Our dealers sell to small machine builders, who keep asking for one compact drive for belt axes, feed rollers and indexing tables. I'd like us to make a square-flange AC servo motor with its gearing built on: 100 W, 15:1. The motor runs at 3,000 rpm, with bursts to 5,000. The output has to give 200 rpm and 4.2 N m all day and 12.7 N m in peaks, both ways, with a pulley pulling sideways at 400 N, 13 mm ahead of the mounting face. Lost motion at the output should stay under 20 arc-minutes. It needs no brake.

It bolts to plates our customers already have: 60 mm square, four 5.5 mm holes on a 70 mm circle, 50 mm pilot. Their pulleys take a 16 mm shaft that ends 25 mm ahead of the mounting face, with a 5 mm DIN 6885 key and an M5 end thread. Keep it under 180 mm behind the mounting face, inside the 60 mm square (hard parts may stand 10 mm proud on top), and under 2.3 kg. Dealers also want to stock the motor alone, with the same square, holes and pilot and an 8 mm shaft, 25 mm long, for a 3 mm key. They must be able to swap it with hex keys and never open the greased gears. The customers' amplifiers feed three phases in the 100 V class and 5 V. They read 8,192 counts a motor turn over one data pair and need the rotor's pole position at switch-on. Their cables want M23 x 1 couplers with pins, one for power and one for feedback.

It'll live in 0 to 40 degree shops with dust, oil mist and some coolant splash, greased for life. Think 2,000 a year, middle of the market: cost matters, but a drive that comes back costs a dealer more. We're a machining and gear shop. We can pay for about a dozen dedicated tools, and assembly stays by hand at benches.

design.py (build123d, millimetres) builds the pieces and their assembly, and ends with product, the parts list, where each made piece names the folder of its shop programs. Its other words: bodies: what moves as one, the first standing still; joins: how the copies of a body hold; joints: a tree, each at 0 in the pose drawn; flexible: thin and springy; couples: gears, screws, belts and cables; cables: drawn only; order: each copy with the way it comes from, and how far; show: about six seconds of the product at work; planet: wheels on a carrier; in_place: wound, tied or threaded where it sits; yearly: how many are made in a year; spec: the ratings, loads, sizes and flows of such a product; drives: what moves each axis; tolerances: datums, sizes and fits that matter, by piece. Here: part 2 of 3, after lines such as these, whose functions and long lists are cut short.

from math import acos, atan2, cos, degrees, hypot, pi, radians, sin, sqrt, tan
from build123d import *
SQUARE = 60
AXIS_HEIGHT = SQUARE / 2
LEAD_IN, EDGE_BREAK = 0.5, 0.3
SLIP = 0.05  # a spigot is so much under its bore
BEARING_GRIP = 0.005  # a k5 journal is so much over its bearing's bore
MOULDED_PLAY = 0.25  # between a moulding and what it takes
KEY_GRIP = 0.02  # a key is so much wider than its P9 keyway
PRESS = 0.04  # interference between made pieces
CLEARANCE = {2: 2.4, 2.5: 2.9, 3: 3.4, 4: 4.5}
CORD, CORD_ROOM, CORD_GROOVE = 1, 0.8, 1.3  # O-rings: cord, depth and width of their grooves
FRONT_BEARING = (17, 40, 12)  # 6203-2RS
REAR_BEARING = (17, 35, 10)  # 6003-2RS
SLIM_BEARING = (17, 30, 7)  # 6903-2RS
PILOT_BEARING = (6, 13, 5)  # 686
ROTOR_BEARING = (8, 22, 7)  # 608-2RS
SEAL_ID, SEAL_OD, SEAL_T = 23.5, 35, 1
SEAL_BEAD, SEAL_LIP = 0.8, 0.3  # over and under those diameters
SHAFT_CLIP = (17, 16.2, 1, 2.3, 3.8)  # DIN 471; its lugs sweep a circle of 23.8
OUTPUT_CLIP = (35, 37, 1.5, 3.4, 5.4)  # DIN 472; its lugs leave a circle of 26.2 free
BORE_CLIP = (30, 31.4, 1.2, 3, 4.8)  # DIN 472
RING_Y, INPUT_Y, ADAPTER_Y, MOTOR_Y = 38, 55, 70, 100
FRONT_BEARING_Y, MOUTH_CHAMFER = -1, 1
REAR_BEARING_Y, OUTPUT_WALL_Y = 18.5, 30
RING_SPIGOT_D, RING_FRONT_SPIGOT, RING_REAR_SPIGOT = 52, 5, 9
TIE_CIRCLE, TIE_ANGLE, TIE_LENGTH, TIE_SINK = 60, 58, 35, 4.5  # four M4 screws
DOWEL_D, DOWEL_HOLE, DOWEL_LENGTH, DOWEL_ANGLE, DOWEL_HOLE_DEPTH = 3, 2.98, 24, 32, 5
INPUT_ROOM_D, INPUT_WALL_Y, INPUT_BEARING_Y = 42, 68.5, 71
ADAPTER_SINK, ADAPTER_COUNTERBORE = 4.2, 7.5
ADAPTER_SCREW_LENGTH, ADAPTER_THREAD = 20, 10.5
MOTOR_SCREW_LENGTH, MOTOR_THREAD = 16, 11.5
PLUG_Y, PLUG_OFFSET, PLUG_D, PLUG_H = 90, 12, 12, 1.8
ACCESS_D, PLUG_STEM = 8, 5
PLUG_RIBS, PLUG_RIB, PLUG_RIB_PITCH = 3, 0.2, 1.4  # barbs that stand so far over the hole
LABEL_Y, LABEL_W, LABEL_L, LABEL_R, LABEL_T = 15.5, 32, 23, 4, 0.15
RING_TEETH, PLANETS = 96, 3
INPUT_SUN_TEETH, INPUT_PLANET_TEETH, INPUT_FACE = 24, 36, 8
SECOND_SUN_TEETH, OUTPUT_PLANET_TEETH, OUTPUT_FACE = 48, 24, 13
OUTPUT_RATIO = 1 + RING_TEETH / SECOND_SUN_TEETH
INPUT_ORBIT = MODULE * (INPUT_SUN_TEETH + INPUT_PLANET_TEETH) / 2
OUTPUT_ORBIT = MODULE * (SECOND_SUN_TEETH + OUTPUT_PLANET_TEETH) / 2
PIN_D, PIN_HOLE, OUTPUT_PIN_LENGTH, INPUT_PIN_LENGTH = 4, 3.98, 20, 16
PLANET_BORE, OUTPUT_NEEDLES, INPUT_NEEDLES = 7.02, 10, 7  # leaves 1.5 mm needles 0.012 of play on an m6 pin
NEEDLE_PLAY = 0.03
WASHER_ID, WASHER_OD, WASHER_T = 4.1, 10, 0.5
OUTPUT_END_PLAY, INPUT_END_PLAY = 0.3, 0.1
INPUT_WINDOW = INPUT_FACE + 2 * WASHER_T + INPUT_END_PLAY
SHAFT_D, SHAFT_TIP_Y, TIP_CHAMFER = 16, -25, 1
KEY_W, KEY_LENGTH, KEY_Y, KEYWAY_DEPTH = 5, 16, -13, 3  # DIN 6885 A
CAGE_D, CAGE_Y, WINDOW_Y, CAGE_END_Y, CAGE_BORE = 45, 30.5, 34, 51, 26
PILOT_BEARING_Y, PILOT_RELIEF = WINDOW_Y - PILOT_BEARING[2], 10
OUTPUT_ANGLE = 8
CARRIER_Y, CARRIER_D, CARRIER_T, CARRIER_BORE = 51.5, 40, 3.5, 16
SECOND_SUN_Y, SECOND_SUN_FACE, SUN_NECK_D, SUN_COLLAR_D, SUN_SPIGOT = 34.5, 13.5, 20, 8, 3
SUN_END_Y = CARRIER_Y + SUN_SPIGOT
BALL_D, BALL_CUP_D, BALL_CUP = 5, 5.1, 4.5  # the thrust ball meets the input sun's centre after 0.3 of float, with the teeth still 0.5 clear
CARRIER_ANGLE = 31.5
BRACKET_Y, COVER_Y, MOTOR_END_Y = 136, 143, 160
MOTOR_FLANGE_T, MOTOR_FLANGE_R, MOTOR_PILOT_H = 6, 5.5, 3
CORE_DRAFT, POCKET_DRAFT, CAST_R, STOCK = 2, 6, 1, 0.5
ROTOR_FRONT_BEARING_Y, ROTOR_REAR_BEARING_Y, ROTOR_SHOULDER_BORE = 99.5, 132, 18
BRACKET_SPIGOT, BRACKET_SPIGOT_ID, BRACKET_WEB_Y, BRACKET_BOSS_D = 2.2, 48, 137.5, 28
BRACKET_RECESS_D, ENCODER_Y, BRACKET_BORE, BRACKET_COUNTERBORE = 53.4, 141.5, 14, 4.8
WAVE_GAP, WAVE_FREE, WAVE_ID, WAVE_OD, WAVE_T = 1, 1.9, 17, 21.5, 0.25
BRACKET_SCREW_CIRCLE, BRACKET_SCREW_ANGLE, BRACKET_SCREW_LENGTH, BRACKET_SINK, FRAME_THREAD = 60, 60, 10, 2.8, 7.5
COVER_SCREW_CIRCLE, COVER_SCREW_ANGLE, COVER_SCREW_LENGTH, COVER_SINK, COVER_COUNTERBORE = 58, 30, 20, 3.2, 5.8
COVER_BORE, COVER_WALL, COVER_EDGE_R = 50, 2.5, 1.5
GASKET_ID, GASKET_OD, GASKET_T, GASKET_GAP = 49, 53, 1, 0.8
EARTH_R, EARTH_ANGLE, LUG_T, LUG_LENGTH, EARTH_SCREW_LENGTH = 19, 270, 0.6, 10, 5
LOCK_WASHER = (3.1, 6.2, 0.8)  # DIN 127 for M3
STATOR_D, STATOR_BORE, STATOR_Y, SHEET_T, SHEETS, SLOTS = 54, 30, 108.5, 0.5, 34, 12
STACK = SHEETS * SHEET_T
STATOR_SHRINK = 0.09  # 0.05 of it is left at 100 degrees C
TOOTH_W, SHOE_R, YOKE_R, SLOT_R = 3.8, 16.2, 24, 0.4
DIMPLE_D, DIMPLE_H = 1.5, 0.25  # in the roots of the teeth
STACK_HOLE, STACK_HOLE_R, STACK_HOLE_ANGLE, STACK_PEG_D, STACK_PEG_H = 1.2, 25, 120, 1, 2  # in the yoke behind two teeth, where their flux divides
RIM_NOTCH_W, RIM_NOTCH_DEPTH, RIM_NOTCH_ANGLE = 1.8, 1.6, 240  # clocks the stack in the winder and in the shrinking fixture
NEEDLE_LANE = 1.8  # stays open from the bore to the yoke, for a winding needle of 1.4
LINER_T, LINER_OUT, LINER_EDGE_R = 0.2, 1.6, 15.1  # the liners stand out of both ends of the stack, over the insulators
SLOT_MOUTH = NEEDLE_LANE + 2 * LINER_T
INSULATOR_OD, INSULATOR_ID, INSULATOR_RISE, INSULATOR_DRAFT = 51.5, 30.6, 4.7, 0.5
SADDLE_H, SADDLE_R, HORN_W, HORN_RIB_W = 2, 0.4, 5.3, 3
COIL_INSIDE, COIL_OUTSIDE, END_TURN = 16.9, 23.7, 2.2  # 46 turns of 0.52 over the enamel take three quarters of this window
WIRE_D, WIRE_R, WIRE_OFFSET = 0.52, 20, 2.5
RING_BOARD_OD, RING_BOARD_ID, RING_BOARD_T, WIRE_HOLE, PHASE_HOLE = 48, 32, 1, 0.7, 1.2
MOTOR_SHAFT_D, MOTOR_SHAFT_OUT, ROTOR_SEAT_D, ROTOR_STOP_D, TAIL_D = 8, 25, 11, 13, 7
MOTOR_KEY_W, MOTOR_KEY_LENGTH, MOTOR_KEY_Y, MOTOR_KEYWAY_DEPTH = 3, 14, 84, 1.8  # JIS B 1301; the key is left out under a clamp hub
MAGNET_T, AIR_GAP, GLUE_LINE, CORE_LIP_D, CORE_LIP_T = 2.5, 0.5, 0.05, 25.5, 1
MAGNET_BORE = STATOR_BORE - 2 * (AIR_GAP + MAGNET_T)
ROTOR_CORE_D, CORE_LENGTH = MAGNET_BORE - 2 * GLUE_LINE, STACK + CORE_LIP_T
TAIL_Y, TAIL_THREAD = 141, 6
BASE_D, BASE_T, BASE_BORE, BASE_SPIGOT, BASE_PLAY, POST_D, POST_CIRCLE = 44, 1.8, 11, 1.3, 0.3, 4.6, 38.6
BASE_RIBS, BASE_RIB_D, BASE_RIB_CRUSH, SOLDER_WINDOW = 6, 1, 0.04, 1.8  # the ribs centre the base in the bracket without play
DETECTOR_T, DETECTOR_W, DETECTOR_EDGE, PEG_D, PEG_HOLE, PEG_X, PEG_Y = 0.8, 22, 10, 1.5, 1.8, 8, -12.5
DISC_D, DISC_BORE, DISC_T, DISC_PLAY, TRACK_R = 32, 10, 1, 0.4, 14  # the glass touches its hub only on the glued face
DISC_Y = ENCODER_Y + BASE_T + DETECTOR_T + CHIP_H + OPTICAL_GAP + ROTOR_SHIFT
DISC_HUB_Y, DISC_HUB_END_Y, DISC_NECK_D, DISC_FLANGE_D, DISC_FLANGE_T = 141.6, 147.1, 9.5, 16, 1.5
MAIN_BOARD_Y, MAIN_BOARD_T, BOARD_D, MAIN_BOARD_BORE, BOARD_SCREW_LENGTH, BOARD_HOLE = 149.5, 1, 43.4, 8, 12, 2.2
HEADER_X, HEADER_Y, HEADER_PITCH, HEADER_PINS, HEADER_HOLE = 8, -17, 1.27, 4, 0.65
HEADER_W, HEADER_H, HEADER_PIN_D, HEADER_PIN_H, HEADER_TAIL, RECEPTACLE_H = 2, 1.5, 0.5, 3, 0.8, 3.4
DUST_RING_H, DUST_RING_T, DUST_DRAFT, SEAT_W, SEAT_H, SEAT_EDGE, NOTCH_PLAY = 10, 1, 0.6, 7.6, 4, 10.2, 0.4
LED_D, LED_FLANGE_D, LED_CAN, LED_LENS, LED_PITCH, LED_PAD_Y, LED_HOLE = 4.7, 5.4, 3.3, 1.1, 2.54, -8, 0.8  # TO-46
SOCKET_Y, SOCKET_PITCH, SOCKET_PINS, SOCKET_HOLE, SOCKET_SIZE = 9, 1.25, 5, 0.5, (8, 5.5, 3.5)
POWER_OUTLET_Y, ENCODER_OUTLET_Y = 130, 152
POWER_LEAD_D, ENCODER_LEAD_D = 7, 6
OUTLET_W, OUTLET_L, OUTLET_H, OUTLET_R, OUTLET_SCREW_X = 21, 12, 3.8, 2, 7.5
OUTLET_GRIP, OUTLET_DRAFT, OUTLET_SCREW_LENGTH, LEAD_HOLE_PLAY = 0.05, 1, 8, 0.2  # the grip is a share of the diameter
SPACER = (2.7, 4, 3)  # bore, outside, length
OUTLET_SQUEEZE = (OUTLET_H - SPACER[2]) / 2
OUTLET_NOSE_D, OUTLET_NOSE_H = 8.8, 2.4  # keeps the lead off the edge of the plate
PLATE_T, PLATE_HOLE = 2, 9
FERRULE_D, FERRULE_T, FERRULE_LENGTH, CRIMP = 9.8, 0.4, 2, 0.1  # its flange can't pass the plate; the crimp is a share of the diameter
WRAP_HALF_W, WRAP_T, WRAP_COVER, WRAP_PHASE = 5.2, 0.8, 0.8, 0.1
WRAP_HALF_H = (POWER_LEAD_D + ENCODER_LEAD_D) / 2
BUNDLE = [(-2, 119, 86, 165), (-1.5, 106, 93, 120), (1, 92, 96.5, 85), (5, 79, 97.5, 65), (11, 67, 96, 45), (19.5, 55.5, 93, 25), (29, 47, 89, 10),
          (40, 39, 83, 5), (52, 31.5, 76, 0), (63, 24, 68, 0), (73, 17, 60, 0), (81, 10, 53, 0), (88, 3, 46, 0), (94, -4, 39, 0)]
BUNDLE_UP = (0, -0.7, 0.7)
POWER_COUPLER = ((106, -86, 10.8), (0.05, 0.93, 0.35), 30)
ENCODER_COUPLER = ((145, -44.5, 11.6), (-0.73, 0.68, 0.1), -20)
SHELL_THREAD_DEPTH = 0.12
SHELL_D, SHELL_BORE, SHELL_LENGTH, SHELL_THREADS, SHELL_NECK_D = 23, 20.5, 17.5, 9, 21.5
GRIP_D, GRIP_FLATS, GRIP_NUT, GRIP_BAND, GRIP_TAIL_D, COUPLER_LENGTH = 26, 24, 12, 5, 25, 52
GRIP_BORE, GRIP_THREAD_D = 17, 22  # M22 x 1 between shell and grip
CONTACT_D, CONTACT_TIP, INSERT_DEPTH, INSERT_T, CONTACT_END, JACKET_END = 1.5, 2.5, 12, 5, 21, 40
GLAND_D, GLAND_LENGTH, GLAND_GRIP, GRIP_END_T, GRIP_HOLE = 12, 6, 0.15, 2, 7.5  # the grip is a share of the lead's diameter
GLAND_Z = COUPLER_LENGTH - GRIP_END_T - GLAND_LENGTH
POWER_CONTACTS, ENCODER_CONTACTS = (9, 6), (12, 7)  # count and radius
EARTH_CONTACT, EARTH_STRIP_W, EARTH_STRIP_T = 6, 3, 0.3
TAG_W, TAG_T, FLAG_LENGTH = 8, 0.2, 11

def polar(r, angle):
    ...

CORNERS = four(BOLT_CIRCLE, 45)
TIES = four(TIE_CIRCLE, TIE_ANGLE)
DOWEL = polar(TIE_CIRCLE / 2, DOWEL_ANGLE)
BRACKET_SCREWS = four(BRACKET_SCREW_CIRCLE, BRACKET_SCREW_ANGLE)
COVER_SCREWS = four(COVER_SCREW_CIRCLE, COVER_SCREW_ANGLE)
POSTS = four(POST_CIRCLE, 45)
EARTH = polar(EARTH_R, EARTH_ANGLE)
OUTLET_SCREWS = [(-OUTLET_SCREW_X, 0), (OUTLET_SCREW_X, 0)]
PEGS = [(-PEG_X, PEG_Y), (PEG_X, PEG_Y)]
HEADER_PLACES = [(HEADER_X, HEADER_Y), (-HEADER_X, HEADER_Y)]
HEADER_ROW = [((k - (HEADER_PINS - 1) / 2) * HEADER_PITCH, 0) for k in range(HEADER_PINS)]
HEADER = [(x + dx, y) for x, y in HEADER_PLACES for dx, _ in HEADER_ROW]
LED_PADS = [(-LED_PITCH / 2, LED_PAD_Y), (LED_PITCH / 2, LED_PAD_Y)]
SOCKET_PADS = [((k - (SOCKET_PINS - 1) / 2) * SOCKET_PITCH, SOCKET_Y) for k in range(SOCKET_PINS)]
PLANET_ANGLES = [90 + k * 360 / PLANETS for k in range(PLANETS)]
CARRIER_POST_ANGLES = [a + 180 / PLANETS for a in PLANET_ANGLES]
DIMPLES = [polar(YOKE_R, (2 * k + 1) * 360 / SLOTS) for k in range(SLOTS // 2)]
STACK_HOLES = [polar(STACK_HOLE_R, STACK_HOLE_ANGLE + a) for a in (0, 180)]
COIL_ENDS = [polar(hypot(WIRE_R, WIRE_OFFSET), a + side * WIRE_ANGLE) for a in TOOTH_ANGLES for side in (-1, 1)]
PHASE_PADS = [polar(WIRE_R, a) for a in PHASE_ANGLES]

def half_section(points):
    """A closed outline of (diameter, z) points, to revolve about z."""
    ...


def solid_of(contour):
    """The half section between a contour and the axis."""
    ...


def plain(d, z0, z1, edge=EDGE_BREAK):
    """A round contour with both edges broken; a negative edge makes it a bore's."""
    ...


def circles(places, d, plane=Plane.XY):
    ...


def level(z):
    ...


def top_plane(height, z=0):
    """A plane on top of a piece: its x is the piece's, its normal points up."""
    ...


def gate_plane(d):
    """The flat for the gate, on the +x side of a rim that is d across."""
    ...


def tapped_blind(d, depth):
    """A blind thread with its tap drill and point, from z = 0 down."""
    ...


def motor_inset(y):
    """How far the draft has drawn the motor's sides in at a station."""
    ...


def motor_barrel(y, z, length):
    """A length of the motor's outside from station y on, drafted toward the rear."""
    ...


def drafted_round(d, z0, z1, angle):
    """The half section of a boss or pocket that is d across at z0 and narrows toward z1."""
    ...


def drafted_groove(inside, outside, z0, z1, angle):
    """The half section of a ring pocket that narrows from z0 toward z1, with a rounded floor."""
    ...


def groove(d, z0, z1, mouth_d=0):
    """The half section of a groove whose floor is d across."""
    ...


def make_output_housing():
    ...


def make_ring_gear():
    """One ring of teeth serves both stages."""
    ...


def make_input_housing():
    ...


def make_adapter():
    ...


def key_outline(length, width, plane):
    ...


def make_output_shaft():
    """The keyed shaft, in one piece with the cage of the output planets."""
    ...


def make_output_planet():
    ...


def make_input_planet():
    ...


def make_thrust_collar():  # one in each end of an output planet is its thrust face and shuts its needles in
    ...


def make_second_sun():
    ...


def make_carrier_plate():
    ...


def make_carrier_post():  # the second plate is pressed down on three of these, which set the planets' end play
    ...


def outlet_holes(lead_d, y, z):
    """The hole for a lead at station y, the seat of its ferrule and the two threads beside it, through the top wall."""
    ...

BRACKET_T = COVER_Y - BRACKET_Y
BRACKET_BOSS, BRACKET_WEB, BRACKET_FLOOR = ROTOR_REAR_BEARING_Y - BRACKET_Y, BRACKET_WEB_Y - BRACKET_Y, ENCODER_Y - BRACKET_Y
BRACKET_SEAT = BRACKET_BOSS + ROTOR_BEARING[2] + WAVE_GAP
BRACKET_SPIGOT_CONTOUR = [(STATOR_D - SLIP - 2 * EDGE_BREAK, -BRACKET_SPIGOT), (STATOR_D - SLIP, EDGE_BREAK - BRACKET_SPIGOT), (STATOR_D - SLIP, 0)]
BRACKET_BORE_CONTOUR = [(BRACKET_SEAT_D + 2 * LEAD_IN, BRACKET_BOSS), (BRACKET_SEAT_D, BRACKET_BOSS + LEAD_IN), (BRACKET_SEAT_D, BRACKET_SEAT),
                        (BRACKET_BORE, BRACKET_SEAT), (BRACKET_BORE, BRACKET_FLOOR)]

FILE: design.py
BRACKET_RECESS = [(BRACKET_RECESS_D + 2 * EDGE_BREAK, BRACKET_T), (BRACKET_RECESS_D, BRACKET_T - EDGE_BREAK), (BRACKET_RECESS_D, BRACKET_FLOOR),
                  (BRACKET_BORE + 2 * EDGE_BREAK, BRACKET_FLOOR), (BRACKET_BORE, BRACKET_FLOOR - EDGE_BREAK)]


def bracket_casting():
    """The rear bracket as it leaves the die, parted at its front face."""
    with BuildPart() as casting:
        add(motor_barrel(BRACKET_Y - STOCK, -STOCK, BRACKET_T + 2 * STOCK))
        revolve(drafted_round(STATOR_D + 3 * STOCK, -STOCK, -BRACKET_SPIGOT, POCKET_DRAFT), Axis.Z)
        revolve(drafted_round(BRACKET_BOSS_D, -BRACKET_SPIGOT, BRACKET_BOSS, POCKET_DRAFT), Axis.Z)
        revolve(drafted_groove(BRACKET_BOSS_D, BRACKET_SPIGOT_ID, -BRACKET_SPIGOT, BRACKET_WEB, POCKET_DRAFT), Axis.Z, mode=Mode.SUBTRACT)
        revolve(drafted_round(ROTOR_BEARING[1] - STOCK, BRACKET_BOSS, BRACKET_SEAT - STOCK, 2 * CORE_DRAFT), Axis.Z, mode=Mode.SUBTRACT)
        revolve(drafted_round(BRACKET_RECESS_D - STOCK, BRACKET_T + STOCK, BRACKET_FLOOR + STOCK, 2 * POCKET_DRAFT), Axis.Z, mode=Mode.SUBTRACT)
        revolve(drafted_round(BRACKET_BORE - STOCK, BRACKET_FLOOR + STOCK, BRACKET_SEAT - STOCK, POCKET_DRAFT), Axis.Z, mode=Mode.SUBTRACT)
    return casting.part


def make_rear_bracket():
    with BuildPart() as bracket:
        add(bracket_casting())
        revolve(half_section([(0, BRACKET_BOSS), (BRACKET_SPIGOT_CONTOUR[0][0], BRACKET_BOSS), *BRACKET_SPIGOT_CONTOUR, (2 * SQUARE, 0),
                              (2 * SQUARE, BRACKET_T), (0, BRACKET_T)]), Axis.Z, mode=Mode.INTERSECT)
        for bore in (BRACKET_BORE_CONTOUR, BRACKET_RECESS):
            revolve(solid_of(bore), Axis.Z, mode=Mode.SUBTRACT)
        extrude(circles(BRACKET_SCREWS, CLEARANCE[2.5]), BRACKET_T, mode=Mode.SUBTRACT)
        extrude(circles(BRACKET_SCREWS, BRACKET_COUNTERBORE, level(BRACKET_T)), -BRACKET_SINK, mode=Mode.SUBTRACT)
        extrude(circles(COVER_SCREWS + [EARTH], 3), BRACKET_T, mode=Mode.SUBTRACT)
        extrude(circles(POSTS, 2), BRACKET_T, mode=Mode.SUBTRACT)
    return bracket.part


COVER_LENGTH, COVER_SPIGOT = MOTOR_END_Y - COVER_Y, COVER_Y - ENCODER_Y - GASKET_GAP
COVER_RIM = -COVER_SPIGOT - STOCK
# The spigot squeezes the gasket by a fifth when the cover lies on the bracket
COVER_SPIGOT_CONTOUR = plain(BRACKET_RECESS_D - SLIP, -COVER_SPIGOT, 0)[:2] + [(BRACKET_RECESS_D - SLIP, 0)]


def cover_casting():
    """The encoder cover as it leaves the die, parted at its rim."""
    with BuildPart() as casting:
        add(motor_barrel(COVER_Y + COVER_RIM, COVER_RIM, COVER_LENGTH - COVER_RIM))
        fillet(casting.faces().sort_by(Axis.Z)[-1].edges(), COVER_EDGE_R)
        with BuildPart(mode=Mode.SUBTRACT) as room:
            revolve(drafted_round(COVER_BORE, COVER_RIM, COVER_LENGTH - COVER_WALL, 1.5 * CORE_DRAFT), Axis.Z)
            fillet(room.faces().sort_by(Axis.Z)[-1].edges(), COVER_EDGE_R)
    return casting.part


def make_encoder_cover():
    with BuildPart() as cover:
        add(cover_casting())
        revolve(solid_of([*COVER_SPIGOT_CONTOUR, (2 * SQUARE, 0), (2 * SQUARE, COVER_LENGTH)]), Axis.Z, mode=Mode.INTERSECT)
        extrude(circles(COVER_SCREWS, CLEARANCE[3]), COVER_LENGTH, mode=Mode.SUBTRACT)
        extrude(circles(COVER_SCREWS, COVER_COUNTERBORE, level(COVER_LENGTH)), -COVER_SINK, mode=Mode.SUBTRACT)
        add(outlet_holes(ENCODER_LEAD_D, ENCODER_OUTLET_Y, ENCODER_OUTLET_Y - COVER_Y), mode=Mode.SUBTRACT)
    return cover.part


def make_cover_gasket():
    with BuildPart() as gasket:
        with BuildSketch():
            Circle(GASKET_OD / 2)
            Circle(GASKET_ID / 2, mode=Mode.SUBTRACT)
        extrude(amount=GASKET_T)
    return gasket.part


LAMINATION_D = STATOR_D + STATOR_SHRINK


def slot_corners():
    """One slot, between the tooth on +x and the next: its corners from the bore out and back."""
    half = radians(180 / SLOTS)
    lips = [(x, x * tan(half) - SLOT_MOUTH / 2 / cos(half)) for x in (STATOR_BORE / 2 - 1, SHOE_R)]
    side = [*lips, (SHOE_R, TOOTH_W / 2), (YOKE_R, TOOTH_W / 2)]
    other = [(x * cos(2 * half) + y * sin(2 * half), x * sin(2 * half) - y * cos(2 * half)) for x, y in side]
    return side + [(YOKE_R, YOKE_R * tan(half))] + other[::-1]


def slot_outline():
    with BuildSketch() as slot:
        Polygon(*slot_corners(), align=None)
        fillet([v for v in slot.vertices() if hypot(v.X, v.Y) > STATOR_BORE / 2], SLOT_R)
    return slot.sketch


def make_lamination():
    """Six half-sheared dimples lock each sheet into the next."""
    with BuildPart() as lamination:
        with BuildSketch():
            Circle(LAMINATION_D / 2)
            Circle(STATOR_BORE / 2, mode=Mode.SUBTRACT)
            with PolarLocations(0, SLOTS):
                add(slot_outline(), mode=Mode.SUBTRACT)
            add(circles(STACK_HOLES, STACK_HOLE), mode=Mode.SUBTRACT)
            with PolarLocations(STATOR_D / 2, 1, RIM_NOTCH_ANGLE):
                RectangleRounded(2 * RIM_NOTCH_DEPTH, RIM_NOTCH_W, SLOT_R, mode=Mode.SUBTRACT)
        extrude(amount=SHEET_T)
        extrude(circles(DIMPLES, DIMPLE_D), DIMPLE_H, mode=Mode.SUBTRACT)
        extrude(circles(DIMPLES, DIMPLE_D, level(SHEET_T)), DIMPLE_H)
    return lamination.part


LINER_LENGTH = STACK + 2 * LINER_OUT


def make_slot_liner():
    """Polyester film that lines one slot in one piece, out through its mouth."""
    with BuildPart() as liner:
        with BuildSketch():
            add(slot_outline())
            offset(slot_outline(), -LINER_T, mode=Mode.SUBTRACT)
            Rectangle(2 * LINER_EDGE_R, 2 * SLOT_MOUTH, rotation=180 / SLOTS, mode=Mode.SUBTRACT)
        extrude(amount=LINER_LENGTH, dir=(0, 0, 1))
    return liner.part


def tooth_saddle():
    """What the insulator lays on the tooth along +x: a saddle for the end turns, and a horn that keeps them from the bore."""
    with BuildPart() as saddle:
        with BuildSketch():
            with Locations((INSULATOR_ID / 2, 0)):
                Rectangle(SHOE_R - INSULATOR_ID / 2, HORN_W, align=(Align.MIN, Align.CENTER))
                Rectangle(COIL_INSIDE - INSULATOR_ID / 2, HORN_RIB_W, align=(Align.MIN, Align.CENTER))
        extrude(amount=INSULATOR_RISE)
        draft(saddle.faces().filter_by(Plane.XY, reverse=True), Plane.XY, INSULATOR_DRAFT)
        with BuildSketch(Plane.YZ.offset(SHOE_R - LEAD_IN)) as section:
            Rectangle(TOOTH_W, SADDLE_H, align=(Align.CENTER, Align.MIN))
            fillet(section.vertices().group_by(Axis.Y)[-1], SADDLE_R)
        extrude(amount=YOKE_R - SHOE_R + 2 * LEAD_IN)
    return saddle.part


def make_insulator():
    """A ring over one end of the stack, z = 0 on the stack's face; two pegs locate it."""
    with BuildPart() as insulator:
        with BuildSketch():
            Circle(INSULATOR_OD / 2)
            RegularPolygon(YOKE_R, SLOTS, major_radius=False, rotation=180 / SLOTS, mode=Mode.SUBTRACT)
            split(bisect_by=gate_plane(INSULATOR_OD), keep=Keep.BOTTOM)
        extrude(amount=INSULATOR_RISE)
        draft(insulator.faces().filter_by(Plane.XY, reverse=True), Plane.XY, INSULATOR_DRAFT)
        with PolarLocations(0, SLOTS):
            add(tooth_saddle())
        extrude(circles(DIMPLES, DIMPLE_D + 2 * MOULDED_PLAY), 2 * DIMPLE_H, mode=Mode.SUBTRACT)
        extrude(circles(STACK_HOLES, STACK_PEG_D), -STACK_PEG_H)
        chamfer(insulator.edges().group_by(Axis.Z)[0], EDGE_BREAK)
    return insulator.part


def slot_half_width(r):
    """How far a tooth's winding may reach sideways and leave the needle its lane."""
    return r * tan(pi / SLOTS) - NEEDLE_LANE / 2 / cos(pi / SLOTS)


def make_coil():
    """The turns on the tooth along +x, z = 0 in the middle of the stack, with both ends led to the rear."""
    length, half_w = STACK + 2 * SADDLE_H, TOOTH_W / 2 + LINER_T
    with BuildPart() as coil:
        for r in (COIL_INSIDE, COIL_OUTSIDE):
            with BuildSketch(Plane.YZ.offset(r)):
                RectangleRounded(2 * slot_half_width(r), length + 2 * END_TURN, END_TURN)
        loft(ruled=True)
        extrude(circles([(WIRE_R, -WIRE_OFFSET), (WIRE_R, WIRE_OFFSET)], WIRE_D, level(length / 2)), INSULATOR_RISE + RING_BOARD_T - SADDLE_H + 0.4)
        with BuildSketch(Plane.YZ):
            RectangleRounded(2 * half_w, length, SADDLE_R)
        extrude(amount=STATOR_D / 2, mode=Mode.SUBTRACT)
    return coil.part


def make_connection_ring():  # joins the coils in star
    with BuildPart() as board:
        with BuildSketch():
            Circle(RING_BOARD_OD / 2)
            Circle(RING_BOARD_ID / 2, mode=Mode.SUBTRACT)
            add(circles(COIL_ENDS, WIRE_HOLE), mode=Mode.SUBTRACT)
            add(circles(PHASE_PADS, PHASE_HOLE), mode=Mode.SUBTRACT)
        extrude(amount=RING_BOARD_T)
    return board.part


MOTOR_TIP_Y = MOTOR_Y - MOTOR_SHAFT_OUT
MOTOR_SHAFT_LENGTH = DISC_Y - MOTOR_TIP_Y


def motor_shaft_contour():
    end, journal, seat, tail = MOTOR_SHAFT_D - 0.01, ROTOR_BEARING[0] + BEARING_GRIP, ROTOR_SEAT_D + PRESS, TAIL_D - 0.02
    shoulder, stop = ROTOR_FRONT_BEARING_Y + ROTOR_BEARING[2], STATOR_Y + CORE_LENGTH
    points = [(end - 2 * LEAD_IN, MOTOR_TIP_Y), (end, MOTOR_TIP_Y + LEAD_IN), (end, ROTOR_FRONT_BEARING_Y - 1), (journal, ROTOR_FRONT_BEARING_Y - LEAD_IN),
              (journal, shoulder), (seat - 2 * EDGE_BREAK, shoulder), (seat, shoulder + 2 * LEAD_IN), (seat, stop), (ROTOR_STOP_D, stop),
              (ROTOR_STOP_D, stop + 2), (ROTOR_SEAT_D, stop + 3), (ROTOR_SEAT_D, ROTOR_REAR_BEARING_Y), (journal, ROTOR_REAR_BEARING_Y),
              (journal, TAIL_Y - LEAD_IN), (tail, TAIL_Y), (tail, DISC_Y - EDGE_BREAK), (tail - 2 * EDGE_BREAK, DISC_Y)]
    return [(d, y - MOTOR_TIP_Y) for d, y in points]


def make_motor_shaft():
    with BuildPart() as shaft:
        revolve(solid_of(motor_shaft_contour()), Axis.Z)
        extrude(key_outline(MOTOR_KEY_LENGTH, MOTOR_KEY_W, top_plane(MOTOR_SHAFT_D / 2, MOTOR_KEY_Y - MOTOR_TIP_Y)), -MOTOR_KEYWAY_DEPTH, mode=Mode.SUBTRACT)
        with Locations((0, 0, MOTOR_SHAFT_LENGTH)):
            add(tapped_blind(3, TAIL_THREAD), mode=Mode.SUBTRACT)
    return shaft.part


ROTOR_CORE_CONTOUR = [*plain(ROTOR_CORE_D, 0, STACK)[:2], (ROTOR_CORE_D, STACK), (CORE_LIP_D, STACK), (CORE_LIP_D, CORE_LENGTH)]


def make_rotor_core():  # its lip stops the magnet
    with BuildPart() as core:
        revolve(solid_of(ROTOR_CORE_CONTOUR), Axis.Z)
        revolve(solid_of(plain(ROTOR_SEAT_D, 0, CORE_LENGTH, -EDGE_BREAK)), Axis.Z, mode=Mode.SUBTRACT)
    return core.part


def make_magnet():
    """One ring with eight poles, skewed over its length by 15 degrees, the period of the cogging."""
    with BuildPart() as magnet:
        revolve(solid_of(plain(MAGNET_BORE + 2 * MAGNET_T, 0, STACK)), Axis.Z)
        revolve(solid_of(plain(MAGNET_BORE, 0, STACK, -EDGE_BREAK)), Axis.Z, mode=Mode.SUBTRACT)
    return magnet.part


# ================================================================ encoder
DISC_HUB_LENGTH, DISC_SEAT = DISC_HUB_END_Y - DISC_HUB_Y, DISC_Y - DISC_HUB_Y
DISC_HUB_CONTOUR = [(DISC_NECK_D, 0), (DISC_NECK_D, DISC_SEAT - DISC_FLANGE_T), (DISC_FLANGE_D, DISC_SEAT - DISC_FLANGE_T),
                    (DISC_FLANGE_D, DISC_SEAT), (DISC_BORE - DISC_PLAY, DISC_SEAT), *plain(DISC_BORE - DISC_PLAY, 0, DISC_HUB_LENGTH)[2:]]
DISC_HUB_BORE = [(TAIL_D + 2 * EDGE_BREAK, 0), (TAIL_D, EDGE_BREAK), (TAIL_D, DISC_SEAT), (CLEARANCE[3], DISC_SEAT), (CLEARANCE[3], DISC_HUB_LENGTH)]


def make_disc_hub():
    with BuildPart() as hub:
        revolve(solid_of(DISC_HUB_CONTOUR), Axis.Z)
        revolve(solid_of(DISC_HUB_BORE), Axis.Z, mode=Mode.SUBTRACT)
    return hub.part


def ring(inside, outside, thickness):
    with BuildPart() as piece:
        revolve(groove(outside, 0, thickness, inside), Axis.Z)
    return piece.part


def make_code_disc():
    return ring(DISC_BORE, DISC_D, DISC_T)


POST_H = MAIN_BOARD_Y - ENCODER_Y


def make_encoder_base():
    with BuildPart() as base:
        revolve(groove(BASE_D, 0, BASE_T, BASE_BORE), Axis.Z)
        split(bisect_by=gate_plane(BASE_D), keep=Keep.BOTTOM)
        revolve(groove(BRACKET_BORE - BASE_PLAY, -BASE_SPIGOT, 0, BASE_BORE), Axis.Z)
        with BuildSketch():
            with PolarLocations((BRACKET_BORE - BASE_RIB_D) / 2 + BASE_RIB_CRUSH, BASE_RIBS):
                Circle(BASE_RIB_D / 2)
        extrude(amount=-BASE_SPIGOT)
        with BuildSketch():
            with Locations(*HEADER_PLACES):
                SlotCenterToCenter((HEADER_PINS - 1) * HEADER_PITCH, SOLDER_WINDOW)
        extrude(amount=BASE_T, mode=Mode.SUBTRACT)
        extrude(circles(POSTS, POST_D, level(BASE_T)), POST_H - BASE_T, taper=DUST_DRAFT)
        extrude(circles(PEGS, PEG_D, level(BASE_T)), DETECTOR_T)
        extrude(circles(POSTS, CLEARANCE[2]), POST_H, taper=DUST_DRAFT, mode=Mode.SUBTRACT)
    return base.part


def make_dust_ring():
    """Closes the gap between base and main board, and carries the emitter's seat."""
    lean = 2 * DUST_RING_H * tan(radians(DUST_DRAFT))
    inside = BASE_D + MOULDED_PLAY
    outside = inside + 2 * DUST_RING_T
    with BuildPart() as holder:
        revolve(half_section([(inside, 0), (outside, 0), (outside + lean, DUST_RING_H), (inside - lean, DUST_RING_H)]), Axis.Z)
        with BuildSketch(level(DUST_RING_H)):
            with Locations((0, -SEAT_EDGE)):
                Rectangle(SEAT_W, (BASE_D + DUST_RING_T) / 2 - SEAT_EDGE, align=(Align.CENTER, Align.MAX))
        extrude(amount=-SEAT_H, taper=DUST_DRAFT)
        extrude(circles([(0, -TRACK_R)], LED_D + SLIP, level(DUST_RING_H)), -SEAT_H, mode=Mode.SUBTRACT)
    return holder.part


def make_detector_board():
    with BuildPart() as board:
        with BuildSketch():
            Circle(BOARD_D / 2)
            with Locations((0, -DETECTOR_EDGE)):
                Rectangle(DETECTOR_W, BOARD_D, align=(Align.CENTER, Align.MAX), mode=Mode.INTERSECT)
            add(circles(PEGS, PEG_HOLE), mode=Mode.SUBTRACT)
            add(circles(HEADER, HEADER_HOLE), mode=Mode.SUBTRACT)
        extrude(amount=DETECTOR_T)
    return board.part


def make_main_board():
    with BuildPart() as board:
        with BuildSketch():
            Circle(BOARD_D / 2)
            Circle(MAIN_BOARD_BORE / 2, mode=Mode.SUBTRACT)
            with Locations((0, NOTCH_PLAY - SEAT_EDGE)):
                RectangleRounded(SEAT_W + 2 * NOTCH_PLAY, BOARD_D, 1, align=(Align.CENTER, Align.MAX), mode=Mode.SUBTRACT)
            for places, d in ((POSTS, BOARD_HOLE), (HEADER, HEADER_HOLE), (LED_PADS, LED_HOLE), (SOCKET_PADS, SOCKET_HOLE)):
                add(circles(places, d), mode=Mode.SUBTRACT)
        extrude(amount=MAIN_BOARD_T)
    return board.part


def make_emitter():
    """An infrared point source behind a collimating lens, looking forward; z = 0 under its flange, both legs bent over into the main board."""
    reach, drop = TRACK_R + LED_PAD_Y, DUST_RING_H - POST_H + 0.4
    with BuildPart() as led:
        with BuildSketch(Plane.XZ):
            with BuildLine():
                Polyline((0, -LED_CAN - LED_LENS), (0, 1), (LED_FLANGE_D / 2, 1), (LED_FLANGE_D / 2, 0), (LED_D / 2, 0), (LED_D / 2, -LED_CAN),
                         (LED_D / 2 - EDGE_BREAK, -LED_CAN))
                TangentArc((0, -LED_CAN - LED_LENS), (LED_D / 2 - EDGE_BREAK, -LED_CAN), tangent=(1, 0))
            make_face()
        revolve(axis=Axis.Z)
        for x, _ in LED_PADS:
            with BuildLine() as leg:
                FilletPolyline((x, 0, 0.5), (x, 0, 2.5), (x, reach, 2.5), (x, reach, -drop), radius=1)
            sweep(circles([(x, 0)], 0.5, level(0.5)), leg.line)
    return led.part


def make_board_header():
    """Pins that stand on the detector board, z = 0 on its rear face."""
    with BuildPart() as header:
        Box(HEADER_PINS * HEADER_PITCH, HEADER_W, HEADER_H, align=(Align.CENTER, Align.CENTER, Align.MIN))
        extrude(circles(HEADER_ROW, HEADER_PIN_D), HEADER_H + HEADER_PIN_H)
        extrude(circles(HEADER_ROW, HEADER_PIN_D), -DETECTOR_T - HEADER_TAIL)
    return header.part


def make_board_receptacle():
    """Plugs the main board on to a header, z = 0 on the board's front face."""
    with BuildPart() as receptacle:
        Box(HEADER_PINS * HEADER_PITCH, HEADER_W, RECEPTACLE_H, align=(Align.CENTER, Align.CENTER, Align.MAX))
        extrude(circles(HEADER_ROW, HEADER_PIN_D), MAIN_BOARD_T + 0.7)
        extrude(circles(HEADER_ROW, HEADER_PIN_D, level(-RECEPTACLE_H)), HEADER_PIN_H, mode=Mode.SUBTRACT)
    return receptacle.part


SOCKET_MOUTH = SOCKET_Y + SOCKET_SIZE[1] - 1
PLUG_SIZE = (SOCKET_SIZE[0] - 1.2, 3, SOCKET_SIZE[2] - 1.2)


def plug_body(grip):
    """The encoder plug with its keying rib; z = 0 is the main board's rear face."""
    width, depth, height = PLUG_SIZE
    with BuildPart() as body:
        with Locations((0, SOCKET_MOUTH - depth, SOCKET_SIZE[2] / 2)):
            Box(width + grip, depth + 1.5, height + grip, align=(Align.CENTER, Align.MIN, Align.CENTER))
            Box(width / 3, depth + 1.5, SOCKET_SIZE[2] / 2, align=(Align.CENTER, Align.MIN, Align.MIN))
    return body.part


def make_encoder_socket():
    with BuildPart() as socket:
        with Locations((0, SOCKET_MOUTH, 0)):
            Box(*SOCKET_SIZE, align=(Align.CENTER, Align.MAX, Align.MIN))
        add(plug_body(0), mode=Mode.SUBTRACT)
        extrude(circles(SOCKET_PADS, 0.4), -MAIN_BOARD_T - 0.8)
    return socket.part


def make_encoder_plug():
    return plug_body(PRESS)

# ================================================================ lead outlets
def outlet(lead_d):
    """A rubber block that the clamp plate squeezes round its lead, down to the length of two spacers."""
    with BuildPart() as block:
        with BuildSketch():
            RectangleRounded(OUTLET_W, OUTLET_L, OUTLET_R)
        extrude(amount=OUTLET_H, taper=OUTLET_DRAFT)
        extrude(circles([(0, 0)], OUTLET_NOSE_D, level(OUTLET_H)), OUTLET_NOSE_H, taper=OUTLET_DRAFT)
        extrude(circles([(0, 0)], lead_d * (1 - OUTLET_GRIP)), OUTLET_H + OUTLET_NOSE_H, mode=Mode.SUBTRACT)
        extrude(circles(OUTLET_SCREWS, SPACER[1] * (1 - OUTLET_GRIP)), OUTLET_H, mode=Mode.SUBTRACT)
    return block.part


def make_power_outlet():
    return outlet(POWER_LEAD_D)


def make_encoder_outlet():
    return outlet(ENCODER_LEAD_D)


def make_clamp_plate():
    with BuildPart() as plate:
        with BuildSketch():
            RectangleRounded(OUTLET_W, OUTLET_L, OUTLET_R)
            Circle(PLATE_HOLE / 2, mode=Mode.SUBTRACT)
            add(circles(OUTLET_SCREWS, CLEARANCE[2.5]), mode=Mode.SUBTRACT)
        extrude(amount=PLATE_T)
    return plate.part


# ================================================================ bought parts
def bearing_split(size):
    return size[0] + 0.32 * (size[1] - size[0])


def ball_track(size, play):
    """The ring that the balls sweep, which ties the two rings together along the axis."""
    bore, outside, width = size
    with BuildSketch(Plane.XZ) as section:
        with Locations(((bore + outside) / 4, width / 2)):
            Circle(0.14 * (outside - bore) + play)
    return section.sketch


def inner_ring(size, outside=None):
    with BuildPart() as race:
        revolve(groove(outside or bearing_split(size), 0, size[2]), Axis.Z)
        revolve(ball_track(size, 0.02), Axis.Z, mode=Mode.SUBTRACT)
        revolve(solid_of(plain(size[0], 0, size[2], -EDGE_BREAK)), Axis.Z, mode=Mode.SUBTRACT)
    return race.part


def outer_ring(size, inside=None):
    """The outer ring with the balls and seals."""
    with BuildPart() as race:
        revolve(solid_of(plain(size[1], 0, size[2])), Axis.Z)
        revolve(groove(inside or bearing_split(size) + 0.5, 0, size[2]), Axis.Z, mode=Mode.SUBTRACT)
        revolve(ball_track(size, 0), Axis.Z)
    return race.part


def make_front_bearing_outer():
    with BuildPart() as race:
        add(outer_ring(FRONT_BEARING, SEAL_ID))
        revolve(groove(SEAL_OD, 0, EDGE_BREAK + SEAL_T), Axis.Z, mode=Mode.SUBTRACT)
        revolve(groove(SEAL_OD + SEAL_BEAD, EDGE_BREAK + SEAL_T / 2, EDGE_BREAK + SEAL_T), Axis.Z, mode=Mode.SUBTRACT)
    return race.part


def make_front_bearing_seal():
    """Its bead sits in a groove of the outer ring, its lip is drawn into the inner ring that it rubs."""
    with BuildPart() as seal:
        revolve(half_section([(SEAL_ID - 2 * SEAL_LIP, 0), (SEAL_OD, 0), (SEAL_OD, SEAL_T / 2), (SEAL_OD + SEAL_BEAD, SEAL_T / 2), (SEAL_OD + SEAL_BEAD, SEAL_T),
                              (SEAL_ID + 1, SEAL_T), (SEAL_ID - 2 * SEAL_LIP, SEAL_LIP)]), Axis.Z)
    return seal.part


def retaining_ring(size, in_bore):
    """A stamped retaining ring, open at the top, with two lugs for the pliers."""
    _, seat, thickness, width, lug = size
    way, eye = -1 if in_bore else 1, lug - LEAD_IN
    middle = seat / 2 + way * (lug - eye / 2)
    lugs = [polar(middle, 90 + side * degrees((eye + 1.6) / 2 / middle)) for side in (-1, 1)]
    with BuildPart() as clip:
        with BuildSketch():
            Circle(max(seat / 2, seat / 2 + way * width))
            Circle(min(seat / 2, seat / 2 + way * width), mode=Mode.SUBTRACT)
            Rectangle(2, seat, align=(Align.CENTER, Align.MIN), mode=Mode.SUBTRACT)
            add(circles(lugs, eye))
            add(circles(lugs, eye / 2), mode=Mode.SUBTRACT)
        extrude(amount=thickness)
    return clip.part


def o_ring(bore):
    with BuildPart() as seal:
        Torus((bore + CORD) / 2, CORD / 2)
    return seal.part


def make_wave_washer():
    """Three waves, drawn at their free height."""
    with BuildPart() as washer:
        for angle in range(5, 356, 10):
            centre = (*polar((WAVE_ID + WAVE_OD) / 4, angle), (WAVE_FREE - WAVE_T) / 2 * cos(radians(3 * angle + 90)))
            with BuildSketch(Plane(centre, x_dir=(*polar(1, angle), 0), z_dir=(*polar(1, angle + 90), 0))):
                Rectangle((WAVE_OD - WAVE_ID) / 2, WAVE_T)
        loft()
    return washer.part


def pin(d, length):
    with BuildPart() as piece:
        revolve(solid_of(plain(d, 0, length, d / 10)), Axis.Z)
    return piece.part


def make_thrust_ball():
    with BuildPart() as ball:
        Sphere(BALL_D / 2)
    return ball.part


def parallel_key(width, length):
    with BuildPart() as key:
        extrude(key_outline(length, width + KEY_GRIP, top_plane(0)), width)
        chamfer(key.edges().group_by(Axis.Y)[-1], width / 20)
    return key.part


def socket_screw(d, length):
    """ISO 4762."""
    head, across_flats = {2.5: (4.5, 2), 3: (5.5, 2.5), 4: (7, 3), 5: (8.5, 4)}[d]
    with BuildPart() as screw:
        revolve(solid_of([(0.76 * d, -length), (d, 0.12 * d - length), (d, 0), (head, 0), (head, 0.9 * d), (head - 0.2 * d, d)]), Axis.Z)
        with BuildSketch(level(d)):
            RegularPolygon(across_flats / 2, 6, major_radius=False)
        extrude(amount=-0.55 * d, mode=Mode.SUBTRACT)
    return screw.part


def pan_screw(d, length):
    """ISO 7045."""
    head, height = {2: (4, 1.6), 2.5: (5, 2.1), 3: (5.6, 2.4)}[d]
    with BuildPart() as screw:
        revolve(solid_of([(0.76 * d, -length), (d, 0.12 * d - length), (d, 0), (head, 0), (head, height)]), Axis.Z)
        fillet(screw.edges().sort_by(Axis.Z)[-1], 0.55 * height)
        with BuildSketch(level(height)):
            Rectangle(0.55 * head, 0.14 * head)
            Rectangle(0.14 * head, 0.55 * head)
        extrude(amount=-0.55 * height, mode=Mode.SUBTRACT)
    return screw.part


def make_access_plug():
    stem = ACCESS_D / 2 - PLUG_RIB
    barbs = [(r, k * PLUG_RIB_PITCH + dz - PLUG_STEM) for k in range(PLUG_RIBS) for r, dz in ((stem, 0), (ACCESS_D / 2 + PLUG_RIB, 1), (stem, 1))]
    with BuildPart() as plug:
        with BuildSketch(Plane.XZ):
            with BuildLine():
                Polyline((0, PLUG_H), (0, 0), (ACCESS_D / 2 - 1, 0), (ACCESS_D / 2 - 1, -PLUG_STEM), *barbs,
                         (stem, 0), (PLUG_D / 2, 0), (PLUG_D / 2, PLUG_H / 3))
                TangentArc((0, PLUG_H), (PLUG_D / 2, PLUG_H / 3), tangent=(1, 0))
            make_face()
        revolve(axis=Axis.Z)
    return plug.part


def make_label():
    with BuildPart() as label:
        with BuildSketch():
            RectangleRounded(LABEL_W, LABEL_L, LABEL_R)
        extrude(amount=LABEL_T)
    return label.part


def make_earth_lug():
    with BuildPart() as lug:
        with BuildSketch():
            Circle(2.8)
            Rectangle(2.6, LUG_LENGTH - 3, align=(Align.CENTER, Align.MIN))
            Circle(1.6, mode=Mode.SUBTRACT)
        extrude(amount=LUG_T)
        extrude(circles([(0, -1.3)], 2.4, top_plane(LUG_LENGTH - 3)), -3.5)
        extrude(circles([(0, -1.3)], 1.3, top_plane(LUG_LENGTH - 3)), -3, mode=Mode.SUBTRACT)
    return lug.part


def make_lock_washer():  # pressed flat
    with BuildPart() as washer:
        add(ring(*LOCK_WASHER))
        Box(LOCK_WASHER[1], EDGE_BREAK, LOCK_WASHER[2], align=(Align.MIN, Align.CENTER, Align.MIN), mode=Mode.SUBTRACT)
    return washer.part


def ferrule(lead_d):
    """A flanged sleeve as crimped on to the end of a lead's jacket, z = 0 under its flange; its mouth is rounded for the cores."""
    bore, outside = lead_d * (1 - CRIMP), lead_d + LEAD_HOLE_PLAY / 2
    with BuildPart() as sleeve:
        revolve(half_section([(bore, FERRULE_T), (FERRULE_D, FERRULE_T), (FERRULE_D, 0), (outside, 0), (outside, -FERRULE_LENGTH), (bore, -FERRULE_LENGTH)]), Axis.Z)
        fillet(sleeve.edges().group_by(Axis.Z)[0].sort_by(SortBy.RADIUS)[0], FERRULE_T / 2)
    return sleeve.part


def make_coupler_shell():
    """The plated shell of an M23 x 1 coupler, z = 0 at its mouth; a flat on the thread marks the key inside."""
    thread = [(d, 1.5 + k + dz) for k in range(SHELL_THREADS) for d, dz in ((SHELL_D, 0), (SHELL_D - 2 * SHELL_THREAD_DEPTH, 0.5))][:-1]
    neck = SHELL_THREADS + 1.5
    contour = [(SHELL_D - 1.4, 0), (SHELL_D - 1, 0.2), *thread, (SHELL_NECK_D, neck), (SHELL_NECK_D, neck + 2), (SHELL_D, neck + 3),
               (SHELL_D, SHELL_LENGTH - 1.5), (SHELL_NECK_D, SHELL_LENGTH - 1.2), (GRIP_THREAD_D, SHELL_LENGTH - 0.8), (GRIP_THREAD_D, SHELL_LENGTH + GRIP_NUT)]
    with BuildPart() as shell:
        revolve(solid_of(contour), Axis.Z)
        revolve(groove(SHELL_BORE, 0, INSERT_DEPTH + INSERT_T), Axis.Z, mode=Mode.SUBTRACT)
        revolve(groove(GRIP_BORE, 0, SHELL_LENGTH + GRIP_NUT), Axis.Z, mode=Mode.SUBTRACT)
        with Locations((SHELL_D / 2 - 0.6, 0, 0)):
            Box(1, 3, neck, align=(Align.MIN, Align.CENTER, Align.MIN), mode=Mode.SUBTRACT)
        with Locations((SHELL_BORE / 2, 0, LEAD_IN)):
            Box(1.2, 1.5, INSERT_DEPTH - LEAD_IN, align=(Align.CENTER, Align.CENTER, Align.MIN))
    return shell.part


def make_coupler_grip():
    band = SHELL_LENGTH + GRIP_NUT
    tail = band + GRIP_BAND
    contour = [(GRIP_D - 1, SHELL_LENGTH), (GRIP_D, SHELL_LENGTH + 0.5), (GRIP_D, band - 0.2), (GRIP_D - 0.8, band), (GRIP_D, band + 0.2),
               (GRIP_D, tail - 0.8), (GRIP_TAIL_D, tail), (GRIP_TAIL_D, COUPLER_LENGTH - 1), (GRIP_TAIL_D / 2, COUPLER_LENGTH)]
    with BuildPart() as grip:
        revolve(solid_of(contour), Axis.Z)
        fillet(grip.edges().filter_by(GeomType.CIRCLE).sort_by(Axis.Z)[-2], 3)
        for z, length, across in ((SHELL_LENGTH, GRIP_NUT, GRIP_FLATS), (tail - 0.5, GRIP_NUT - 1, GRIP_FLATS - 1)):
            with Locations((0, 0, z)):
                with PolarLocations(across / 2, 2, 90):
                    Box(GRIP_D, GRIP_D, length, align=(Align.MIN, Align.CENTER, Align.MIN), mode=Mode.SUBTRACT)
        revolve(solid_of([(GRIP_THREAD_D, SHELL_LENGTH), (GRIP_THREAD_D, band), (GRIP_BORE, band), (GRIP_BORE, GLAND_Z), (GLAND_D, GLAND_Z),
                          (GLAND_D, GLAND_Z + GLAND_LENGTH), (GRIP_HOLE, GLAND_Z + GLAND_LENGTH), (GRIP_HOLE, COUPLER_LENGTH)]), Axis.Z, mode=Mode.SUBTRACT)
    return grip.part


def coupler_gland(lead_d):
    with BuildPart() as gland:
        revolve(groove(GLAND_D + 2 * EDGE_BREAK, GLAND_Z, GLAND_Z + GLAND_LENGTH, lead_d * (1 - GLAND_GRIP)), Axis.Z)
    return gland.part


def contact_places(contacts):
    count, radius = contacts
    return [polar(radius, k * 360 / count) for k in range(count)]


def coupler_insert(contacts):
    with BuildPart() as insert:
        revolve(groove(SHELL_BORE + PRESS, INSERT_DEPTH, INSERT_DEPTH + INSERT_T), Axis.Z)
        extrude(circles(contact_places(contacts), CONTACT_D - PRESS, level(INSERT_DEPTH)), INSERT_T, mode=Mode.SUBTRACT)
    return insert.part


def make_contact():
    with BuildPart() as contact:
        revolve(groove(CONTACT_D, CONTACT_TIP, CONTACT_END), Axis.Z)
        fillet(contact.edges().sort_by(Axis.Z)[0], 0.4 * CONTACT_D)
    return contact.part


def make_earth_strip():  # bonds the power coupler's shell to its earth contact
    radius = POWER_CONTACTS[1]
    with BuildPart() as strip:
        with BuildSketch(level(SHELL_LENGTH)):
            with Locations((radius - EARTH_STRIP_W / 2, 0)):
                Rectangle(GRIP_BORE, EARTH_STRIP_W, align=(Align.MIN, Align.CENTER))
            Circle((GRIP_BORE + PRESS) / 2, mode=Mode.INTERSECT)
            add(circles([(radius, 0)], CONTACT_D - PRESS), mode=Mode.SUBTRACT)
        extrude(amount=EARTH_STRIP_T)
    return strip.part


def make_sleeve_tag():
    return ring(ENCODER_LEAD_D, ENCODER_LEAD_D + 2 * TAG_T, TAG_W)


def make_flag_tag():
    with BuildPart() as tag:
        with BuildSketch():
            Circle(POWER_LEAD_D / 2 + TAG_T)
            Rectangle(POWER_LEAD_D / 2 + FLAG_LENGTH, 2 * TAG_T, align=(Align.MIN, Align.CENTER))
            Circle(POWER_LEAD_D / 2, mode=Mode.SUBTRACT)
        extrude(amount=TAG_W)
    return tag.part


BUNDLE_PATH = Edge.make_spline([Vector(row[:3]) for row in BUNDLE], parameters=list(range(len(BUNDLE))))
WRAP_TURNS = len(BUNDLE) - 1
WRAP_END = WRAP_TURNS - 1.45


def bundle_frame(turn):
    """The middle of the bundle after so many turns of the wrap, the way it runs, and the way from the encoder lead to the power lead."""
    turn = min(max(turn, 0), WRAP_TURNS)
    curve = BUNDLE_PATH.geom_adaptor()
    centre, along = Vector(curve.Value(turn)), Vector(curve.DN(turn, 1)).normalized()
    k = min(int(turn), WRAP_TURNS - 1)
    twist = BUNDLE[k][3] + (turn - k) * (BUNDLE[k + 1][3] - BUNDLE[k][3])
    up = Vector(BUNDLE_UP)
    up = (up - along * up.dot(along)).normalized()
    return centre, along, up.rotate(Axis((0, 0, 0), along), twist)


def make_spiral_wrap():
    """A right-handed band round both leads."""
    steps = 12

    def band_point(turn, angle, proud):
        centre, along, up = bundle_frame(turn)
        return centre + up * ((WRAP_HALF_H + proud) * cos(angle)) + along.cross(up) * ((WRAP_HALF_W + proud) * sin(angle))

    corners = ((0, 0), (WRAP_COVER, 0), (WRAP_COVER, WRAP_T), (0, WRAP_T))
    turns = [k / steps for k in range(int(WRAP_END * steps) + 1)]
    with BuildPart() as wrap:
        rails = [Edge.make_spline([band_point(t + ahead, 2 * pi * (t - WRAP_PHASE), proud) for t in turns], parameters=turns) for ahead, proud in corners]
        sides = [Face.make_surface_from_curves(a, b) for a, b in zip(rails, rails[1:] + rails[:1])]
        ends = [Face.make_surface_from_curves(Edge.make_line(rails[0] @ u, rails[1] @ u), Edge.make_line(rails[3] @ u, rails[2] @ u)) for u in (0, 1)]
        add(Solid(Shell(sides + ends)).fix())
    return wrap.part


# ================================================================ places
def at(y, angle=0, place=(0, 0), flip=False):
    """On the drive's axis at station y, or at a place beside it, turned about it; flip makes z point to the front."""
    axis = Location(Plane((0, y, AXIS_HEIGHT), x_dir=(-1, 0, 0), z_dir=(0, 1, 0)))
    return axis * Pos(*place) * Rot(0, 0, angle) * Rot(0, 180 * flip, 0)


def point(y, place=(0, 0)):
    return [-place[0], y, AXIS_HEIGHT + place[1]]


def on_top(y, height, x=0):
    return Pos(x, y, AXIS_HEIGHT + height)


def outlet_seat(y):
    return SQUARE / 2 - motor_inset(y) - OUTLET_SQUEEZE


def plate_seat(y):
    return outlet_seat(y) + OUTLET_H - OUTLET_SQUEEZE


def facing(origin, way, turn=0):
    """z along the way, y as near to upright as it can be, then turned about z."""
    return Location(Plane(origin, x_dir=Vector(0, 0, 1).cross(Vector(way)), z_dir=way)) * Rot(0, 0, turn)


def planet_turn(carrier_angle, teeth):
    """How a planet stands that has rolled round the ring to this angle."""
    return carrier_angle * (1 - RING_TEETH / teeth)


OUTPUT_STATIONS = [OUTPUT_ANGLE + a for a in PLANET_ANGLES]
INPUT_STATIONS = [CARRIER_ANGLE + a for a in PLANET_ANGLES]
OUTPUT_AXES = [polar(OUTPUT_ORBIT, a) for a in OUTPUT_STATIONS]
INPUT_AXES = [polar(INPUT_ORBIT, a) for a in INPUT_STATIONS]
OUTPUT_PLANET_Y = WINDOW_Y + WASHER_T + OUTPUT_END_PLAY / 2
INPUT_PLANET_Y = CARRIER_Y + CARRIER_T + WASHER_T + INPUT_END_PLAY / 2
SECOND_SUN_ANGLE = OUTPUT_STATIONS[0] * OUTPUT_RATIO + 180 / SECOND_SUN_TEETH
KEYWAY_ANGLE = 90  # the motor's empty keyway lies opposite the slits of collar and sleeve
OUTLETS = (POWER_OUTLET_Y, ENCODER_OUTLET_Y)
POWER_PLACE, ENCODER_PLACE = facing(*POWER_COUPLER), facing(*ENCODER_COUPLER)
MAIN_BOARD_BACK_Y = MAIN_BOARD_Y + MAIN_BOARD_T

if __name__ == "__main__":
    output_planet, input_planet, carrier_plate = make_output_planet(), make_input_planet(), make_carrier_plate()
    lamination, insulator, liner, coil = make_lamination(), make_insulator(), make_slot_liner(), make_coil()
    thrust_collar, carrier_post = make_thrust_collar(), make_carrier_post()
    rotor_outer, rotor_inner = outer_ring(ROTOR_BEARING), inner_ring(ROTOR_BEARING)
    housing_seal, washer = o_ring(RING_SPIGOT_D), ring(WASHER_ID, WASHER_OD, WASHER_T)
    output_pin, input_pin = pin(PIN_D, OUTPUT_PIN_LENGTH), pin(PIN_D, INPUT_PIN_LENGTH)
    output_needles, input_needles = (ring(PIN_D + NEEDLE_PLAY, PLANET_BORE, length) for length in (OUTPUT_NEEDLES, INPUT_NEEDLES))
    tie_screw, adapter_screw, motor_screw = socket_screw(4, TIE_LENGTH), socket_screw(4, ADAPTER_SCREW_LENGTH), socket_screw(5, MOTOR_SCREW_LENGTH)
    bracket_screw, cover_screw = socket_screw(2.5, BRACKET_SCREW_LENGTH), socket_screw(3, COVER_SCREW_LENGTH)
    board_screw, outlet_screw = pan_screw(2, BOARD_SCREW_LENGTH), pan_screw(2.5, OUTLET_SCREW_LENGTH)
    clamp_plate, shell, grip, contact = make_clamp_plate(), make_coupler_shell(), make_coupler_grip(), make_contact()
    spacer, header, receptacle = ring(*SPACER), make_board_header(), make_board_receptacle()
    assembly = Compound(children=[
        at(0) * make_output_housing(),  # Output housing-1
        at(RING_Y) * make_ring_gear(),  # Ring gear-1
        at(INPUT_Y) * make_input_housing(),  # Input housing-1
        at(ADAPTER_Y) * make_adapter(),  # Adapter-1
        at((RING_Y + INPUT_Y - DOWEL_LENGTH) / 2, place=DOWEL) * pin(DOWEL_D, DOWEL_LENGTH),  # Dowel-1
        *[at(y) * housing_seal for y in (RING_Y - CORD_GROOVE / 2, INPUT_Y + CORD_GROOVE / 2)],  # Housing O-ring
        *[at(ADAPTER_Y - TIE_SINK, place=p) * tie_screw for p in TIES],  # Tie screw
        *[at(INPUT_Y + ADAPTER_SINK, place=p, flip=True) * adapter_screw for p in CORNERS],  # Adapter screw
        *[at(MOTOR_Y + MOTOR_FLANGE_T, place=p) * motor_screw for p in CORNERS],  # Motor screw
        on_top(PLUG_Y, SQUARE / 2, -PLUG_OFFSET) * make_access_plug(),  # Access plug-1
        on_top(LABEL_Y, SQUARE / 2) * make_label(),  # Label-1
        at(0, OUTPUT_ANGLE) * make_output_shaft(),  # Output shaft-1
        at(KEY_Y, OUTPUT_ANGLE) * Pos(0, SHAFT_D / 2 - KEYWAY_DEPTH) * parallel_key(KEY_W, KEY_LENGTH),  # Output key-1
        at(FRONT_BEARING_Y) * make_front_bearing_outer(),  # Front bearing outer-1
        at(FRONT_BEARING_Y) * inner_ring(FRONT_BEARING, SEAL_ID - SEAL_LIP),  # Front bearing inner-1
        at(FRONT_BEARING_Y + EDGE_BREAK) * make_front_bearing_seal(),  # Front bearing seal-1
        at(REAR_BEARING_Y) * outer_ring(REAR_BEARING),  # Rear bearing outer-1
        at(REAR_BEARING_Y) * inner_ring(REAR_BEARING),  # Rear bearing inner-1
        at(REAR_BEARING_Y - OUTPUT_CLIP[2]) * retaining_ring(OUTPUT_CLIP, True),  # Output retaining ring-1
        at(INPUT_BEARING_Y) * outer_ring(SLIM_BEARING),  # Slim bearing outer-1
        at(INPUT_BEARING_Y) * inner_ring(SLIM_BEARING),  # Slim bearing inner-1
        at(INPUT_BEARING_Y + SLIM_BEARING[2]) * retaining_ring(BORE_CLIP, True),  # Bore retaining ring-1
        at(REAR_BEARING_Y - SHAFT_CLIP[2], 180) * retaining_ring(SHAFT_CLIP, False),  # Shaft retaining ring-1
        *[at(OUTPUT_PLANET_Y, planet_turn(a, OUTPUT_PLANET_TEETH), p) * output_planet for a, p in zip(OUTPUT_STATIONS, OUTPUT_AXES)],  # Output planet
        *[at(OUTPUT_PLANET_Y + (OUTPUT_FACE - OUTPUT_NEEDLES) / 2, place=p) * output_needles for p in OUTPUT_AXES],  # Output needle cage
        *[at(CAGE_END_Y - OUTPUT_PIN_LENGTH, place=p) * output_pin for p in OUTPUT_AXES],  # Output pin
        *[at(OUTPUT_PLANET_Y - WASHER_T, place=p) * thrust_collar for p in OUTPUT_AXES],  # Thrust collar
        *[at(OUTPUT_PLANET_Y + OUTPUT_FACE + WASHER_T, place=p, flip=True) * thrust_collar for p in OUTPUT_AXES],  # Thrust collar
        at(PILOT_BEARING_Y) * outer_ring(PILOT_BEARING),  # Pilot bearing outer-1
        at(PILOT_BEARING_Y) * inner_ring(PILOT_BEARING),  # Pilot bearing inner-1
        at(SECOND_SUN_Y, SECOND_SUN_ANGLE) * make_second_sun(),  # Second sun-1
        at(SUN_END_Y - BALL_CUP + BALL_D / 2) * make_thrust_ball(),  # Thrust ball-1
        at(CARRIER_Y, CARRIER_ANGLE) * carrier_plate,  # Carrier plate-1
        at(CARRIER_Y + 2 * CARRIER_T + INPUT_WINDOW, CARRIER_ANGLE, flip=True) * carrier_plate,  # Carrier plate-2
        *[at(CARRIER_Y + CARRIER_T, place=polar(INPUT_ORBIT, CARRIER_ANGLE + a)) * carrier_post for a in CARRIER_POST_ANGLES],  # Carrier post
        *[at(INPUT_PLANET_Y, planet_turn(a, INPUT_PLANET_TEETH), p) * input_planet for a, p in zip(INPUT_STATIONS, INPUT_AXES)],  # Input planet
        *[at(INPUT_PLANET_Y + (INPUT_FACE - INPUT_NEEDLES) / 2, place=p) * input_needles for p in INPUT_AXES],  # Input needle cage
        *[at(CARRIER_Y, place=p) * input_pin for p in INPUT_AXES],  # Input pin
